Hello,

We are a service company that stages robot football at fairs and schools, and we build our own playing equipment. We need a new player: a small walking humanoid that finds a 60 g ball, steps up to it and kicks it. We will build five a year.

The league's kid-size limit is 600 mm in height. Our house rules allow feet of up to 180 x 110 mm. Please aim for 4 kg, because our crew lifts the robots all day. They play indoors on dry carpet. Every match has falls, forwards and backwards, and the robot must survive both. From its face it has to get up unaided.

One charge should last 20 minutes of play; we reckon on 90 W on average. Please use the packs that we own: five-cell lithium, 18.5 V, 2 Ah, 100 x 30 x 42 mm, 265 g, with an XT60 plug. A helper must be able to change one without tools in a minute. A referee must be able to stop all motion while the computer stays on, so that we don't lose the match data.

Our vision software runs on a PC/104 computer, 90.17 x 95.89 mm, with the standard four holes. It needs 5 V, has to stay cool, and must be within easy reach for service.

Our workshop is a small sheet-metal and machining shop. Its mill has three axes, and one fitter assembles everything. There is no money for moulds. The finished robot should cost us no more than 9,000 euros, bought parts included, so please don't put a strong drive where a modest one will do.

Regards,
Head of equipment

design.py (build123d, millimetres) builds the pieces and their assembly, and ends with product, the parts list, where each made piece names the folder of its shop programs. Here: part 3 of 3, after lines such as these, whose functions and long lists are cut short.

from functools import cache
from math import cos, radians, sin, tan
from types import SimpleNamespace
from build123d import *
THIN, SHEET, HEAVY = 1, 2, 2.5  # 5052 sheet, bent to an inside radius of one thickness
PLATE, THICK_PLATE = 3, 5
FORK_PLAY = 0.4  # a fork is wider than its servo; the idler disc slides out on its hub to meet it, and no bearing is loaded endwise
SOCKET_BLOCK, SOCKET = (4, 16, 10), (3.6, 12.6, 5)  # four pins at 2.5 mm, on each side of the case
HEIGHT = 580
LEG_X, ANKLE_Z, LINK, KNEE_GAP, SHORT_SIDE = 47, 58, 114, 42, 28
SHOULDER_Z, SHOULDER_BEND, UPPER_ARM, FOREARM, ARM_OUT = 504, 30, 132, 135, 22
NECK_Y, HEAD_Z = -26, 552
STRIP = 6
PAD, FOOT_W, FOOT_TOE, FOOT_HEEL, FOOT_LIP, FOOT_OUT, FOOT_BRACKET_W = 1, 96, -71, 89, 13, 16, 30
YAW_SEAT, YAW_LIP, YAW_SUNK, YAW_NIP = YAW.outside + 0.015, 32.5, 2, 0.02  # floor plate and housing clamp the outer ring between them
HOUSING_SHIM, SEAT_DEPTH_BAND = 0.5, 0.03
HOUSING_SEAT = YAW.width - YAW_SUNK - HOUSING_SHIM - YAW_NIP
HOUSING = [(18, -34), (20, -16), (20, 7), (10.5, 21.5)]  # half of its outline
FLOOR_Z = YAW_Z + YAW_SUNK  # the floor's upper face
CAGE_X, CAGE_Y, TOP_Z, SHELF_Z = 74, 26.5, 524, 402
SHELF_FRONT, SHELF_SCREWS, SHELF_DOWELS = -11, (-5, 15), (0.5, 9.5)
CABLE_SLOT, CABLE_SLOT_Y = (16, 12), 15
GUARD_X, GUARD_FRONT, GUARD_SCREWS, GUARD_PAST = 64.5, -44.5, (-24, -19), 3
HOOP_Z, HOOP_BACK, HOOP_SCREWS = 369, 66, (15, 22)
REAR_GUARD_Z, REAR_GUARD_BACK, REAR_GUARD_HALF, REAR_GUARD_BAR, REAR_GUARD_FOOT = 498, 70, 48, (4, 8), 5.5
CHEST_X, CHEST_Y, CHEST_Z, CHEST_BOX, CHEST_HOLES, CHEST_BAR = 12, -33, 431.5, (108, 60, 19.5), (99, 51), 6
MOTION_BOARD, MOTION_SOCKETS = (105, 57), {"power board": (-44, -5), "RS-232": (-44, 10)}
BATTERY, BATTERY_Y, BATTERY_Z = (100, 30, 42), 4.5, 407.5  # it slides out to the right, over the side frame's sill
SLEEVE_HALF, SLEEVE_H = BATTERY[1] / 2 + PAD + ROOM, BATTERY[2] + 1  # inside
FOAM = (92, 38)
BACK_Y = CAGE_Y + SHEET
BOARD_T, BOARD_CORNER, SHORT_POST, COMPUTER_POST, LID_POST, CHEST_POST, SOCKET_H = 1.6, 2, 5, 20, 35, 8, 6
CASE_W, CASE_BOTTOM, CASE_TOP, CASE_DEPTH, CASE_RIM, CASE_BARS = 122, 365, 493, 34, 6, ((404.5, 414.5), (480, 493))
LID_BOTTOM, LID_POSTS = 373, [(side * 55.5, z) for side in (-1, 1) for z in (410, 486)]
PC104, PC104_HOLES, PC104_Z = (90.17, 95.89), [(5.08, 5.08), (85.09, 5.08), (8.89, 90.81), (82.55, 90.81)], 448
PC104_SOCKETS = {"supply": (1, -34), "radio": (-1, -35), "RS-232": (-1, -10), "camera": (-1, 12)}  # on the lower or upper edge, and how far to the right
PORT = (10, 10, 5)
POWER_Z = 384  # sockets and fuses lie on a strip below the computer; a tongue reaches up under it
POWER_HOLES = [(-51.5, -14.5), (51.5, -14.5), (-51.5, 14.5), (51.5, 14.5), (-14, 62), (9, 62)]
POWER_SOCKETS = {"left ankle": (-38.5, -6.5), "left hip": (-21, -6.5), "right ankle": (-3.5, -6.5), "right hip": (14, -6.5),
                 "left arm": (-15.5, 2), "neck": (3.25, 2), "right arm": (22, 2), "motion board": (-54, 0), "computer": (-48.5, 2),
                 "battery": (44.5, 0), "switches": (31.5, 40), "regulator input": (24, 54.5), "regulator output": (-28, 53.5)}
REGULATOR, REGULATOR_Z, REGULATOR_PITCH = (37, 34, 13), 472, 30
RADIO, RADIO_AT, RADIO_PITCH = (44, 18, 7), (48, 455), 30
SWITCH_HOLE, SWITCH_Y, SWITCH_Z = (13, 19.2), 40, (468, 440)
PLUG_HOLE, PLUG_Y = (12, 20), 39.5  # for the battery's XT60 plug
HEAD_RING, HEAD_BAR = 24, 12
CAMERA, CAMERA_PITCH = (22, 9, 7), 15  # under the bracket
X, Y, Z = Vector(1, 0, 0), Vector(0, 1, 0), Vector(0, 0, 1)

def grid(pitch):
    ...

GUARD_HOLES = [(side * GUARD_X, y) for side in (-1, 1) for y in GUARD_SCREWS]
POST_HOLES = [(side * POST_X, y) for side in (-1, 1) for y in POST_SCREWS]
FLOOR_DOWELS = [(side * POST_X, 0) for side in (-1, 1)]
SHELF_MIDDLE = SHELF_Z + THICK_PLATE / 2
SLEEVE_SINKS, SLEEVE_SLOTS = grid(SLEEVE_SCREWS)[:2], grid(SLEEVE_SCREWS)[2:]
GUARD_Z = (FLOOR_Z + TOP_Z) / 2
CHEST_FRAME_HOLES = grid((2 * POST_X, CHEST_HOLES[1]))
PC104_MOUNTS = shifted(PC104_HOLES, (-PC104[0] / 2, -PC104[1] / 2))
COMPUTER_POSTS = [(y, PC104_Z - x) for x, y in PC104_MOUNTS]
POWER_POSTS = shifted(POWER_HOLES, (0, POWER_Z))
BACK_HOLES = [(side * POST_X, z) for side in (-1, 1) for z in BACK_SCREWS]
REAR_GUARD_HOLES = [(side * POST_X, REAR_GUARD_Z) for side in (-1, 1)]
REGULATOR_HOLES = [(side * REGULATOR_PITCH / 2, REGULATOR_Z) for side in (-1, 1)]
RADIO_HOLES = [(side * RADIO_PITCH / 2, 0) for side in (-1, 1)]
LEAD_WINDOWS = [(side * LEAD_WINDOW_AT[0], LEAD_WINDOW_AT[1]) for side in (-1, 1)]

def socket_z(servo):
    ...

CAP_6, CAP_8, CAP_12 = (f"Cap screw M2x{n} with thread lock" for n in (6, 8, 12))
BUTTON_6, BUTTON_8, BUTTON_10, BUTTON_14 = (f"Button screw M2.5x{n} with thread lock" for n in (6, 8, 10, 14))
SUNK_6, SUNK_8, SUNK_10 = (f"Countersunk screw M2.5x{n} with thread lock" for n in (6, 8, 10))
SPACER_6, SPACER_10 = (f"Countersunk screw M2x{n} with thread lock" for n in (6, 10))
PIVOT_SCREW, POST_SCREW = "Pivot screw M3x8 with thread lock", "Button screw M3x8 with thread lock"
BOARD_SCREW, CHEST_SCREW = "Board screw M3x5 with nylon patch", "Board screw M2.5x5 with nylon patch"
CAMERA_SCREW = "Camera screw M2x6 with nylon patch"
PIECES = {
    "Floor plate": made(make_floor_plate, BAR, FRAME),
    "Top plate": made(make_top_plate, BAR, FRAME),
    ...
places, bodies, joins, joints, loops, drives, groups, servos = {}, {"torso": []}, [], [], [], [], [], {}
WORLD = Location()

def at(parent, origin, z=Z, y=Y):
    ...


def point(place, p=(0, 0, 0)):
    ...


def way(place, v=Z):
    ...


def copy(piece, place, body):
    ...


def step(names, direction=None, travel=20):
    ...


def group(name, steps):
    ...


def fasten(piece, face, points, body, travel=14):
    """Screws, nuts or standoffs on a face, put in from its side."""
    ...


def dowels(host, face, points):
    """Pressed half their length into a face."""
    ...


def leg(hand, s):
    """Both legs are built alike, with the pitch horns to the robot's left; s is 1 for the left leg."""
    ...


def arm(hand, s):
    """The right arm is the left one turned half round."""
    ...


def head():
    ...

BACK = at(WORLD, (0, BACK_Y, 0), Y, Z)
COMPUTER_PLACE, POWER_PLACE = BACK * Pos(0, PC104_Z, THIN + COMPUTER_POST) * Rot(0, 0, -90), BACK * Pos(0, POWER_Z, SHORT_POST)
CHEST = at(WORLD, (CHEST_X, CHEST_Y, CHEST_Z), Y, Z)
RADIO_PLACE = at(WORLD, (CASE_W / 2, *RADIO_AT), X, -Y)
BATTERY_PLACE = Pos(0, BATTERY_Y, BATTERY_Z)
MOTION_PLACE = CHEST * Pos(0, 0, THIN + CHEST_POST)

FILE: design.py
def torso(floor, sides, top):
    body = "torso"
    under, over = at(WORLD, (0, 0, FLOOR_Z - PLATE), -Z), Pos(0, 0, TOP_Z + PLATE)
    flank = {s: at(WORLD, (s * CAGE_X, 0, 0), s * X, Z) for s in (-1, 1)}
    shelf, sleeve = copy("Shelf", Pos(0, 0, SHELF_Z), body), copy("Battery sleeve", BATTERY_PLACE, body)
    pads = {s: copy("Battery pad", at(BATTERY_PLACE, ((BATTERY[0] - FOAM[0]) / 2, s * SLEEVE_HALF, BATTERY[2] / 2), -s * Y, Z), body) for s in flank}
    buffer = copy("Battery buffer", at(BATTERY_PLACE, (BATTERY[0] / 2 + PAD, 0, BATTERY[2] / 2), -X, Z), body)
    joins.extend([foam, sleeve, "glue"] for foam in (*pads.values(), buffer))
    lined = group("sleeve", [step(sleeve), step(buffer, -X, 115), *[{"put": [pad], "path": [[0, -3 * s, 0], [-115, 0, 0]]} for s, pad in pads.items()]])
    steps = [step(shelf), step(lined, Z), fasten(SUNK_6, BATTERY_PLACE, SLEEVE_SINKS, body, 50), fasten(BUTTON_6, BATTERY_PLACE, SLEEVE_SLOTS, body, 50)]
    for (s, face), side in zip(flank.items(), sides):
        steps += [dowels(shelf, face * Pos(0, SHELF_MIDDLE, -THICK_PLATE), [(s * y, 0) for y in SHELF_DOWELS]), step(side, s * X, 45),
                  fasten(BUTTON_10, face, [(s * y, SHELF_MIDDLE) for y in SHELF_SCREWS], body)]
    bush = copy("Floor grommet", Pos(0, CABLE_SLOT_Y, FLOOR_Z - PLATE / 2), body)
    joins.append([bush, floor, "snap"])
    steps = [step(bush, -Z), dowels(floor, Pos(0, 0, FLOOR_Z), FLOOR_DOWELS), step(group("cage", steps), Z, 50), fasten(BUTTON_8, under, POST_HOLES, body)]
    steps += [step(top, Z, 45), fasten(BUTTON_8, over, POST_HOLES, body)]

    # the chest box with the motion board and its sensors
    front = at(WORLD, (0, CHEST_Y, CHEST_Z), -Y, Z)
    chest = group("chest", [step(copy("Chest frame", front, body)), step(copy("Chest box", CHEST, body), Y), fasten("Chest standoff", CHEST * Pos(0, 0, THIN), grid(CHEST_HOLES), body, 25),
                            fasten(BUTTON_8, front * Pos(CHEST_X, 0, PLATE), grid(CHEST_HOLES), body), step(copy("Motion board", MOTION_PLACE, body), Y, 25),
                            fasten(CHEST_SCREW, MOTION_PLACE * Pos(0, 0, BOARD_T), grid(CHEST_HOLES), body, 20)])
    steps += [step(chest, -Y, 35), fasten(BUTTON_8, front * Pos(0, 0, PLATE), CHEST_FRAME_HOLES, body),
              step([copy("Front guard", at(WORLD, (s * GUARD_X - STRIP / 2, GUARD_FRONT, GUARD_Z), X, Y), body) for s in flank], -Y, 35),
              fasten(BUTTON_6, under, GUARD_HOLES, body), fasten(BUTTON_6, over, GUARD_HOLES, body)]

    # the back plate with the case, the power board and the computer; the lid goes on when all is plugged
    shell = copy("Computer case", BACK, body)
    switches = [copy(name, at(WORLD, (-CASE_W / 2, SWITCH_Y, z), -X, Z), body) for name, z in zip(("Servo stop switch", "Main switch"), SWITCH_Z)]
    case = group("case", [step(shell), step(switches, -X), step(copy("Radio", RADIO_PLACE, body), X), fasten(CHEST_SCREW, at(RADIO_PLACE, (0, 0, -THIN), -Z), RADIO_HOLES, body)])
    plate, liners = copy("Back plate", BACK * Pos(0, 0, -SHEET), body), fasten("Lead grommet", BACK * Pos(0, 0, -SHEET / 2), LEAD_WINDOWS, body)
    joins.extend([switch, shell, "snap"] for switch in switches)
    joins.extend([liner, plate, "snap"] for liner in liners["put"])
    ahead, on_case = at(BACK, (0, 0, -SHEET), -Z), BACK * Pos(0, 0, THIN)
    back = group("back", [step(plate), liners, step(copy("Servo rail regulator", at(WORLD, (0, CAGE_Y, REGULATOR_Z), -Y, Z), body), -Y),
                          fasten(BUTTON_6, BACK, REGULATOR_HOLES, body), fasten("Short standoff", BACK, POWER_POSTS, body),
                          fasten("Lock nut", ahead, [(-x, z) for x, z in POWER_POSTS], body), step(case, Y, 40),
                          fasten("Computer standoff", on_case, COMPUTER_POSTS, body, 40), fasten("Lid standoff", on_case, LID_POSTS, body, 40),
                          fasten(POST_SCREW, ahead, [(-x, z) for x, z in COMPUTER_POSTS + LID_POSTS], body),
                          step(copy("Power board", POWER_PLACE, body), Y, 35), fasten(BOARD_SCREW, POWER_PLACE * Pos(0, 0, BOARD_T), POWER_HOLES, body, 35),
                          step(copy("Computer", COMPUTER_PLACE, body), Y), fasten(BOARD_SCREW, COMPUTER_PLACE * Pos(0, 0, BOARD_T), PC104_MOUNTS, body, 20)])
    steps += [step(back, Y), fasten(BUTTON_6, BACK, BACK_HOLES, body),
              step(copy("Rear guard", Pos(0, BACK_Y, REAR_GUARD_Z - REAR_GUARD_BAR[1] / 2), body), Y, 45), fasten(BUTTON_10, BACK * Pos(0, 0, PLATE), REAR_GUARD_HOLES, body),
              step(copy("Rear hoop", at(WORLD, (0, HOOP_BACK, HOOP_Z - STRIP / 2), Z, -Y), body), Y, 55)]
    steps += [fasten(BUTTON_8, face * Pos(0, 0, PLATE), [(s * y, HOOP_Z) for y in HOOP_SCREWS], body) for s, face in flank.items()]
    steps += [step(copy("Case lid", on_case * Pos(0, 0, LID_POST), body), Y), fasten(BOARD_SCREW, on_case * Pos(0, 0, LID_POST + THIN), LID_POSTS, body)]

    pack, ribbon = copy("Battery", BATTERY_PLACE, body), copy("Pull ribbon", BATTERY_PLACE * Pos(0, 0, BATTERY[2]), body)
    straps = [copy(piece, BATTERY_PLACE, body) for piece in ("Short battery strap", "Battery strap")]
    joins.extend([[ribbon, pack, "glue"], *([strap, sleeve, "tie"] for strap in straps)])  # each eye is sewn shut round its bar, once
    return steps + [step(group("pack", [step(pack), step(ribbon, Z)]), -X, 135), *({"put": [strap], "in_place": "wound"} for strap in straps)]


# ================================================================ cables
LEG_TRUNK, TRUNK, SPUR, HEAVY_LEAD, SIGNAL = 3.6, 3.2, 3, 2.6, 2.5  # four cores with 0.8, 0.5 and 0.35 mm2 for power; one core of 2.1 mm2; USB and RS-232
THIN_LEAD = 1.3  # one core of 0.2 mm2
VH_TOP, VH_MATED, VH_AXIS, VH_MOUTH, PH_AXIS, PH_MOUTH = 9.5, 16.5, 4.2, 13, 2.4, 6.3  # over the board, and from the pins
XT60_AXIS, XT60_PITCH, XT60_MOUTH, XT60_PLUG, PORT_PLUG = 4.2, 7.2, 13.5, 11.5, 10


def socket(name, side, sideways=False):
    """Where a bus cable leaves a servo: toward its far end, or out to the side."""
    size, place, body = servos[name]
    spot = (side * (size.body / 2 + (0.6 if sideways else 2.2)), SOCKET[1] / 2 - size.body_tail, socket_z(size))
    return [body, point(place, spot), way(place, side * X if sideways else -Y)]


def straight(end, length):
    body, spot, heading = end
    return [body, [round(p + length * h, 3) for p, h in zip(spot, heading)], heading]


def via(body, spot, heading, frame=WORLD):
    return [body, point(frame, spot), way(frame, Vector(heading).normalized())]


def mouth(place, spot, height=SOCKET_H, heading=Z):
    return via("torso", (*spot, BOARD_T + height), heading, place)


def into(end):
    return [end[0], end[1], [-h for h in end[2]]]


def cable(*through, d=SPUR, finish="#70707c rubber"):
    return {"d": d, "finish": finish, "through": list(through)}


def enter(name, side):
    return into(straight(socket(name, side), SOCKET[1] / 2)), into(socket(name, side))


def feed(name, height=SOCKET_H, heading=Z, off=(0, 0)):
    return mouth(POWER_PLACE * Pos(*off), POWER_SOCKETS[name], height, heading)


def plugged(end, length):
    """A socket, and the end of the plug that stands in it."""
    return end, straight(end, length)


def port(name):
    edge, y = PC104_SOCKETS[name]
    return into(mouth(COMPUTER_PLACE, (edge * PC104[0] / 2, y), PORT[2] / 2, edge * X))


def leg_cables(hand, s):
    t, yoke, hip, thigh, knee, shin, ankle = "torso", *(f"{hand} {b}" for b in ("hip yoke", "hip", "thigh idle rear link", "knee", "shin rear links", "ankle"))
    yaw, roll, upper, lower, pitch, sway = (f"{hand} {j}" for j in ("hip yaw", "hip roll", "upper knee", "lower knee", "ankle pitch", "ankle roll"))
    leg_frame = Pos(s * LEG_X, FORK_PLAY / 2, 0)

    def on(body, spot, heading):
        return via(body, spot, heading, leg_frame)

    def down_the_hip(branch, x):
        mated = plugged(feed(f"{hand} {branch}", VH_AXIS, -Y, (0, -VH_MOUTH)), 6)
        aside = s * LEG_X + x - mated[0][1][0]
        return (*mated, on(t, (x - 0.7 * aside, 58, 343), (aside / 60, 1, -0.2)), on(t, (x - 0.2 * aside, 79, 328), (aside / 60, 0, -1)),
                on(yoke, (x, 55, 313), (0, -1, -0.1)), on(hip, (x, 31, 296), -Z))

    high, low = down_the_hip("hip", -4), down_the_hip("ankle", 4)
    x = high[0][1][0]
    at_knee, at_ankle = on(knee, (0, 45, 178), -Z), on(ankle, (-22.5, 44, 52), -Z)
    return [
        cable(*high, d=LEG_TRUNK),
        cable(high[1], via(t, ((x + 3.5 * s) / 2, 27, 345), (3.5 * s - x, -25, 0)), via(t, (3.5 * s, 14.7, 358), Z), via(t, (3.5 * s, 14.7, 377.5), Z), *enter(yaw, s)),
        cable(high[-1], on(hip, (-11, 14, 272), (-0.3, -1, -0.1)), *enter(roll, 1)),
        cable(high[-1], on(hip, (-4, 31, 278), -Z), on(thigh, (-6, 52, 262), Y), on(thigh, (-8, 84, 246), -Z), on(knee, (-8, 62, 230.7), -Y), *enter(upper, 1)),
        cable(*low, on(hip, (4, 31, 278), -Z), on(thigh, (4, 52, 256), (0, 1, -0.3)), on(thigh, (4, 80, 230), -Z), on(knee, (0, 47, 196), (0, -0.3, -1)), at_knee,
              on(shin, (26, 66, 152), (0.8, 0.7, -0.7)), on(shin, (25, 88, 114), (-0.7, 0.1, -1)), on(ankle, (-20, 66, 92), (-0.3, -0.9, -0.7)), at_ankle, d=LEG_TRUNK),
        cable(at_knee, on(knee, (-5, 44.5, 165), (-0.4, -0.1, -1)), *enter(lower, -1)),
        cable(at_ankle, on(ankle, (-28, 35, 33), (0, -0.4, -1)), into(socket(sway, 1, True))),
        cable(at_ankle, on(ankle, (-29, 28, 34), (0, -1, -0.4)), on(ankle, (-18.5, 12, 28), (1, -0.1, -0.2)), into(socket(pitch, 1, True)))]


def up_the_case(name, x):
    """From the power board up over the computer, beside its heat sink."""
    mated = plugged(feed(name, VH_TOP), VH_MATED - VH_TOP)
    aside, z = x - mated[0][1][0], mated[0][1][2]
    turn = Vector(aside, 0, 14).normalized()
    return *mated, via("torso", Vector(x - aside, 61.7, z) + 10 * turn, turn), via("torso", (x, 61, 424), Z), via("torso", (x, 60, 496), Z)


def arm_cables(hand, s):
    upper, fore, t = f"{hand} upper arm", f"{hand} forearm", "torso"
    pitch, roll, elbow = (f"{hand} {j}" for j in ("shoulder pitch", "shoulder roll", "elbow"))
    limb = Pos(servos[roll][1].position) * Rot(0, -s * ARM_OUT, 0)

    def on(body, spot, heading):
        return via(body, (s * spot[0], *spot[1:]), (s * heading[0], *heading[1:]), limb)

    at_shoulder, at_arm = via(t, (37 * s, 12, 457), s * X), on(upper, (-21, 6.75 * s, -27), (1, 0, 0))
    return [
        cable(*up_the_case(f"{hand} arm", 30 * s), via(t, (28 * s, 42, 515), -Y), via(t, (26 * s, 24, 515), -Y), via(t, (25 * s, 9, 500), -Z), via(t, (25 * s, 9, 469), -Z),
              at_shoulder, via(t, (74 * s, 12, 456), s * X), via(t, (90 * s, 33, 447), (0.2 * s, 1, -0.7)),
              via(t, (94 * s, 53, 416), (0, -0.2, -1)), on(upper, (-32, 30, -65), (0, -1, 0)), on(upper, (-33, 6.75 * s + 3, -41), (0, -0.4, 1)), at_arm, d=TRUNK),
        cable(at_shoulder, *enter(pitch, s)),
        cable(at_arm, into(socket(roll, -1, True))),
        cable(on(upper, (-21, 6.75 * s, -27), (0, 0.2, -1)), on(upper, (-18, 24, -76), (0.1, 0.5, -1)), on(upper, (-16, 52, -120), (-0.1, 0.4, -1)),
              on(fore, (-6, 55, -160), (0.6, -0.4, -0.6)), on(fore, (9.55, 28, -160), (0.1, -1, 0.1)), into(socket(elbow, -s, True)))]


def head_cables():
    t, trunk = "torso", up_the_case("neck", 25.5)
    camera = ["head", [4, NECK_Y + HEAD_BAR / 2 + CAMERA[1] / 2, HEIGHT - SHEET - CAMERA[2] / 2], list(Y)]
    return [
        cable(*trunk, d=TRUNK),
        cable(trunk[-1], via(t, (20, 46, 511), (-0.2, -1, 0)), via(t, (15.5, 27, 508), (0, -1, -0.4)), *enter("neck yaw", -1)),
        cable(trunk[-1], via(t, (36, 59, 521), (1, -0.1, 0.8)), via(t, (69, 44, 545), (0.1, -0.6, 1)),
              via("neck", (40, 40, 563), (-1, 0.3, 0.2)), via("neck", (2, 41, 566), (-0.9, -0.7, 0)), *enter("neck pitch", 1)),
        cable(camera, via("head", (5, 6, 576), Y), via("neck", (30, 26, 575), (1, 0.3, -0.1)), via(t, (66, 46, 552), (0, 0.4, -1)),
              via(t, (44, 63, 526), (-1, 0.1, -0.3)), via(t, (4, 60, 520), (-1, -0.2, -0.3)), via(t, (-12, 53.6, 502), -Z), port("camera"), d=SIGNAL)]


def switch_lead(pin, z):
    """From the power board's plug along the switches, soldered to the edge of a lug."""
    mated = plugged(feed("switches", PH_AXIS, X, (PH_MOUTH, 2 * pin - 3)), 1)
    x = 11.8 + 1.5 * pin - CASE_W / 2
    run = [via("torso", (x, 47.7, height), Z) for height in sorted({min(z - 6, 432 + 2 * pin), z - 6})]
    return cable(*mated, *run, via("torso", (x, SWITCH_Y + 2.4, z), -Y), d=THIN_LEAD, finish="black rubber" if pin % 2 else "red rubber")

def regulator_lead(name, s, k, colour):
    """From an XT60 plug through the lead window on side s to the regulator's end; k is 1 for ground."""
    mated = plugged(feed(name, XT60_AXIS, Y, (-s * k * XT60_PITCH / 2, XT60_MOUTH - (s < 0))), XT60_PLUG)
    return cable(*mated, via("torso", (s * (31.5 + 2.5 * k), 28.5, REGULATOR_Z + 0.5 - k), -Y),
                 via("torso", (s * REGULATOR[0] / 2, 17.5 - 0.5 * k, REGULATOR_Z - 3 * k), -s * X), d=HEAVY_LEAD, finish=colour)


def torso_cables():
    t, poles = "torso", ((1, "black rubber"), (-1, "red rubber"))
    lugs = [z + side * 3.5 for z in SWITCH_Z[::-1] for side in (-1, 1)]
    return [
        *[cable(via(t, (-BATTERY[0] / 2, 10 + 2 * k, 441), -X), via(t, (-67, 10 + 2 * k, 441), -X), via(t, (-79, 19 + 3 * k, 432), (0, 0.6, -1)),
                via(t, (-79.5 + 1.5 * k, PLUG_Y - 1 + k, POWER_Z + 10 + 2 * k), -Z),
                *map(into, plugged(feed("battery", XT60_AXIS, X, (XT60_MOUTH, k * XT60_PITCH / 2)), XT60_PLUG)[::-1]), d=HEAVY_LEAD, finish=colour) for k, colour in poles],
        *[switch_lead(pin, z) for pin, z in enumerate(lugs)],
        *[regulator_lead(name, s, *pole) for name, s in (("regulator input", -1), ("regulator output", 1)) for pole in poles],
        cable(*plugged(feed("computer"), 4), via(t, (51, 55, 376), -Z), via(t, (42.5, 56, 367), -X), via(t, (34, 53.6, 377), Z),
              *map(into, plugged(into(port("supply")), PORT_PLUG)[::-1]), d=SIGNAL),
        cable(mouth(MOTION_PLACE, MOTION_SOCKETS["power board"]), via(t, (57, 2, 426), Y), via(t, (56, 17.5, 446), Z), via(t, (47.5, 28, 464), (-0.3, 1, 0)),
              via(t, (46.5, 42, 450), -Z), via(t, (49.5, 46, 412), (0, 0.3, -1)), via(t, (53.5, 52, 394), -Z), into(feed("motion board"))),
        cable(mouth(MOTION_PLACE, MOTION_SOCKETS["RS-232"]), via(t, (60, 8, 442), (0.1, 1, 0.2)), via(t, (60, 21, 460), (-0.3, 0, 1)), via(t, (47, 28, 472), (-0.7, 1, 0)),
              via(t, (28, 44, 478), (-1, 0, 0.4)), via(t, (10, 37, 495), Z), via(t, (10, 45.3, 503.3), Y), straight(into(port("RS-232")), 2)[:2] + [list(-Z)], port("RS-232"), d=SIGNAL),
        cable(via(t, (RADIO[0] / 2, 0, RADIO[2] / 2), X, RADIO_PLACE), via(t, (64.5, 48, 498), Z), via(t, (50, 52, 513), -X), via(t, (35, 53.6, 499), -Z), port("radio"), d=SIGNAL)]


def move(seconds, **angles):
    return {"move": {name.replace("_", " "): angle for name, angle in angles.items()}, "seconds": seconds}


@cache
def shape(piece):
    return PIECES[piece][0]()


def copies(piece):
    return [place * shape(piece) for place in places[piece]]


if __name__ == "__main__":
    hands, on_lip = {"right": -1, "left": 1}, round((YAW_LIP + YAW_SEAT) / 4, 1)
    floor = copy("Floor plate", Pos(0, 0, FLOOR_Z - PLATE), "torso")
    legs, arms = [leg(*hand) for hand in hands.items()], [arm(*hand) for hand in hands.items()]
    top, neck_steps = head()
    order = [step(floor)] + legs[0][0] + legs[1][0] + torso(floor, [side for side, _, _ in arms], top) + legs[0][1] + legs[1][1] + arms[0][1] + arms[1][1] + neck_steps

    assembly = Compound(children=[
        *copies("Floor plate"),  # Floor plate
        *copies("Top plate"),  # Top plate
        *copies("Left side frame"),  # Left side frame
        *copies("Right side frame"),  # Right side frame
        *copies("Shelf"),  # Shelf
        *copies("Battery sleeve"),  # Battery sleeve
        *copies("Battery pad"),  # Battery pad
        *copies("Battery buffer"),  # Battery buffer
        *copies("Back plate"),  # Back plate
        *copies("Front guard"),  # Front guard
        *copies("Rear hoop"),  # Rear hoop
        *copies("Rear guard"),  # Rear guard
        *copies("Chest frame"),  # Chest frame
        *copies("Chest box"),  # Chest box
        *copies("Computer case"),  # Computer case
        *copies("Case lid"),  # Case lid
        *copies("Motion board"),  # Motion board
        *copies("Power board"),  # Power board
        *copies("Neck bracket"),  # Neck bracket
        *copies("Camera bracket"),  # Camera bracket
        *copies("Shoulder yoke"),  # Shoulder yoke
        *copies("Arm cradle"),  # Arm cradle
        *copies("Arm rod"),  # Arm rod
        *copies("Elbow bracket"),  # Elbow bracket
        *copies("Paddle"),  # Paddle
        *copies("Horn spacer"),  # Horn spacer
        *copies("Elbow spacer"),  # Elbow spacer
        *copies("Yaw housing"),  # Yaw housing
        *copies("Housing shim"),  # Housing shim
        *copies("Yaw hub"),  # Yaw hub
        *copies("Yaw ring"),  # Yaw ring
        *copies("Yaw shim"),  # Yaw shim
        *copies("Hip yoke"),  # Hip yoke
        *copies("Hip block"),  # Hip block
        *copies("Front link"),  # Front link
        *copies("Rear link"),  # Rear link
        *copies("Pivot cap"),  # Pivot cap
        *copies("Knee plate"),  # Knee plate
        *copies("Knee horn spacer"),  # Knee horn spacer
        *copies("Knee idler spacer"),  # Knee idler spacer
        *copies("Shin tie"),  # Shin tie
        *copies("Shin tie lap"),  # Shin tie lap
        *copies("Ankle coupler"),  # Ankle coupler
        *copies("Idle ankle coupler"),  # Idle ankle coupler
        *copies("Coupler bridge"),  # Coupler bridge
        *copies("Idler carrier"),  # Idler carrier
        *copies("Ankle carrier"),  # Ankle carrier
        *copies("Foot bracket"),  # Foot bracket
        *copies("Foot plate"),  # Foot plate
        *copies("Sole pad"),  # Sole pad
        *copies("RX-28 servo"),  # RX-28 servo
        *copies("RX-28 horn"),  # RX-28 horn
        *copies("RX-28 idler hub"),  # RX-28 idler hub
        *copies("RX-28 idler disc"),  # RX-28 idler disc
        *copies("RX-64 servo"),  # RX-64 servo
        *copies("RX-64 horn"),  # RX-64 horn
        *copies("RX-64 idler hub"),  # RX-64 idler hub
        *copies("RX-64 idler disc"),  # RX-64 idler disc
        *copies("Bearing inner ring"),  # Bearing inner ring
        *copies("Bearing outer ring"),  # Bearing outer ring
        *copies("Yaw bearing inner ring"),  # Yaw bearing inner ring
        *copies("Yaw bearing outer ring"),  # Yaw bearing outer ring
        *copies("Computer"),  # Computer
        *copies("Camera"),  # Camera
        *copies("Radio"),  # Radio
        *copies("Servo rail regulator"),  # Servo rail regulator
        *copies("Battery"),  # Battery
        *copies("Battery strap"),  # Battery strap
        *copies("Short battery strap"),  # Short battery strap
        *copies("Pull ribbon"),  # Pull ribbon
        *copies("Lead grommet"),  # Lead grommet
        *copies("Floor grommet"),  # Floor grommet
        *copies("Main switch"),  # Main switch
        *copies("Servo stop switch"),  # Servo stop switch
        *copies("Short standoff"),  # Short standoff
        *copies("Computer standoff"),  # Computer standoff
        *copies("Lid standoff"),  # Lid standoff
        *copies("Chest standoff"),  # Chest standoff
        *copies(CAP_6),  # Cap screw M2x6 with thread lock
        *copies(CAP_8),  # Cap screw M2x8 with thread lock
        *copies(CAP_12),  # Cap screw M2x12 with thread lock
        *copies(BUTTON_6),  # Button screw M2.5x6 with thread lock
        *copies(BUTTON_8),  # Button screw M2.5x8 with thread lock
        *copies(BUTTON_10),  # Button screw M2.5x10 with thread lock
        *copies(BUTTON_14),  # Button screw M2.5x14 with thread lock
        *copies(SUNK_6),  # Countersunk screw M2.5x6 with thread lock
        *copies(SUNK_8),  # Countersunk screw M2.5x8 with thread lock
        *copies(SUNK_10),  # Countersunk screw M2.5x10 with thread lock
        *copies(SPACER_6),  # Countersunk screw M2x6 with thread lock
        *copies(SPACER_10),  # Countersunk screw M2x10 with thread lock
        *copies(PIVOT_SCREW),  # Pivot screw M3x8 with thread lock
        *copies(POST_SCREW),  # Button screw M3x8 with thread lock
        *copies(BOARD_SCREW),  # Board screw M3x5 with nylon patch
        *copies(CHEST_SCREW),  # Board screw M2.5x5 with nylon patch
        *copies(CAMERA_SCREW),  # Camera screw M2x6 with nylon patch
        *copies("Dowel"),  # Dowel
        *copies("Nut"),  # Nut
        *copies("Lock nut"),  # Lock nut
    ])

    product = {
        "name": "ZJUDancer kid-size soccer humanoid robot",
        "yearly": 5,
        "pieces": {name: entry for name, (_, entry) in PIECES.items()},
        # Ranges are limits in the servos' firmware. The gait keeps a leg clear of the other one, which it would meet at 7 degrees of
        # inward roll or 30 of yaw; with the knees folded it keeps hip roll under 32 degrees, and ankle roll under 17.
        # It gets up on its paddles with both knees at their ends, the ankles pitched 36 degrees, the legs splayed by 32 and the toes turned in by 28.
        # Standing on one leg asks 2.4 N m of the hip roll servo, 0.45 of its stall torque: short duty, the length of a step or a kick.
        "bodies": bodies, "joins": joins, "joints": joints, "loops": loops, "drives": drives,
        "tools": [tool for _, _, tool in arms],
        "balances": True,
        "order": groups + order,
        # Rails. Battery, 18.5 V (21 V full, 17 V empty), through an XT60 plug, a 20 A blade fuse and the main switch's transistor.
        #   Servo rail, 18.5 V: through the stop switch's transistor and a step-down regulator, which limits the sum of all drives to 20 A,
        #     passes a lower pack through, and never draws more than it gives: 20.8 A from the pack at most, with the computer.
        #     The fuse is the weakest link of that way (XT60 plugs and leads 30 A). The rockers carry 5 mA; a broken lead reads as off.
        #     What braking servos feed back returns to the pack: through the regulator, or through a diode with the stop switch open.
        #   The motion board reads the pack through a divider. Under 17.5 V it beeps and shows red; at 17 V it sits the robot down
        #     and has the computer shut down.
        #   5 V, 2.5 A: the power board's converter, for the computer (with camera and radio on USB) and the motion board.
        #   3.3 V, 0.1 A: the motion board's regulator, for its controller, gyroscope, accelerometer and line drivers.
        # Each servo holds its own driver and potentiometer. Seven four-core trunks (ground, rail, RS-485 pair) leave 10 A sockets,
        # each behind an 8 A fuse; with all its servos stalled (RX-28 1.9 A, RX-64 2.6 A) a trunk carries:
        #   hip, left and right: hip yaw, hip roll, upper knee; 7.1 A.  Ankle, left and right: lower knee, ankle roll, ankle pitch; 7.8 A.
        #   arm, left and right: shoulder pitch, shoulder roll, elbow; 5.7 A.  Neck: yaw, pitch; 3.8 A.
        #   Each servo hangs on a spur that is spliced to its trunk, so that its 3 A plug carries no current but its own.
        # The motion board masters the bus through the power board, and takes its orders from the computer over RS-232.
        # Outside the torso a cable is tied at its splices only. Between them it hangs in a free loop, 18 mm or more longer than
        # the joints that it crosses ask at the ends of their ranges together; plugs, splices and ties are not drawn
        # There are no brakes or fans. The stop switch cuts all twenty drives and leaves the computer on.
        "cables": [c for hand in hands.items() for c in leg_cables(*hand) + arm_cables(*hand)] + head_cables() + torso_cables(),
        "show": [
            move(0.7, neck_yaw=70, neck_pitch=30, left_elbow=60, right_elbow=60, left_shoulder_roll=-10, right_shoulder_roll=-10),
            move(0.8, neck_yaw=-70, left_upper_knee=45, left_lower_knee=40, left_hip_yaw=20, left_hip_roll=10, left_ankle_roll=10, left_ankle_pitch=-12,
                 left_shoulder_pitch=-30, right_shoulder_pitch=35),
            move(0.6, neck_yaw=-10, neck_pitch=65, left_upper_knee=0, left_lower_knee=0, left_hip_yaw=0, left_hip_roll=0, left_ankle_roll=0, left_ankle_pitch=0,
                 left_shoulder_pitch=0, right_shoulder_pitch=0),
            move(0.8, right_upper_knee=10, right_lower_knee=65, right_hip_yaw=15, right_hip_roll=8, right_ankle_roll=8, right_ankle_pitch=10,
                 left_shoulder_pitch=-30, right_shoulder_pitch=30),
            move(0.5, neck_pitch=25, right_upper_knee=60, right_lower_knee=-15, right_hip_yaw=0, right_ankle_pitch=-15, left_shoulder_pitch=45, right_shoulder_pitch=-40),
            move(0.8, neck_yaw=0, neck_pitch=0, right_upper_knee=0, right_lower_knee=0, right_hip_roll=0, right_ankle_roll=0, right_ankle_pitch=0),
            move(1.0, neck_pitch=-15, left_shoulder_pitch=140, right_shoulder_pitch=140, left_shoulder_roll=25, right_shoulder_roll=25, left_elbow=20, right_elbow=20),
            move(1.0, neck_pitch=0, left_shoulder_pitch=0, right_shoulder_pitch=0, left_shoulder_roll=0, right_shoulder_roll=0, left_elbow=0, right_elbow=0)],
        # The bearing seats are N6; each link is also shut in between its bearings' flanges and the blocks.
        "tolerances": {**{piece: {"features": [{"at": [0, y, 0], "size": [-0.006, 0.003]} for y in (0, LINK)]} for piece in ("Front link", "Rear link")},
                       "Floor plate": {"datums": [[0, 0, PLATE]],
                                       "features": [{"at": [side * LEG_X, on_lip, PLATE - YAW_SUNK], "place": SEAT_DEPTH_BAND} for side in (-1, 1)]},
                       "Yaw housing": {"datums": [[0, HOUSING[-1][1] - 1, 0]], "features": [{"at": [0, on_lip, round(HOUSING_SEAT, 3)], "place": SEAT_DEPTH_BAND}]}},
        # Mean power and run time are estimates.
        "spec": {"grams": 4000, "size": [None, None, HEIGHT], "volts": 18.5, "watts": 90, "run_hours": 0.33},
    }
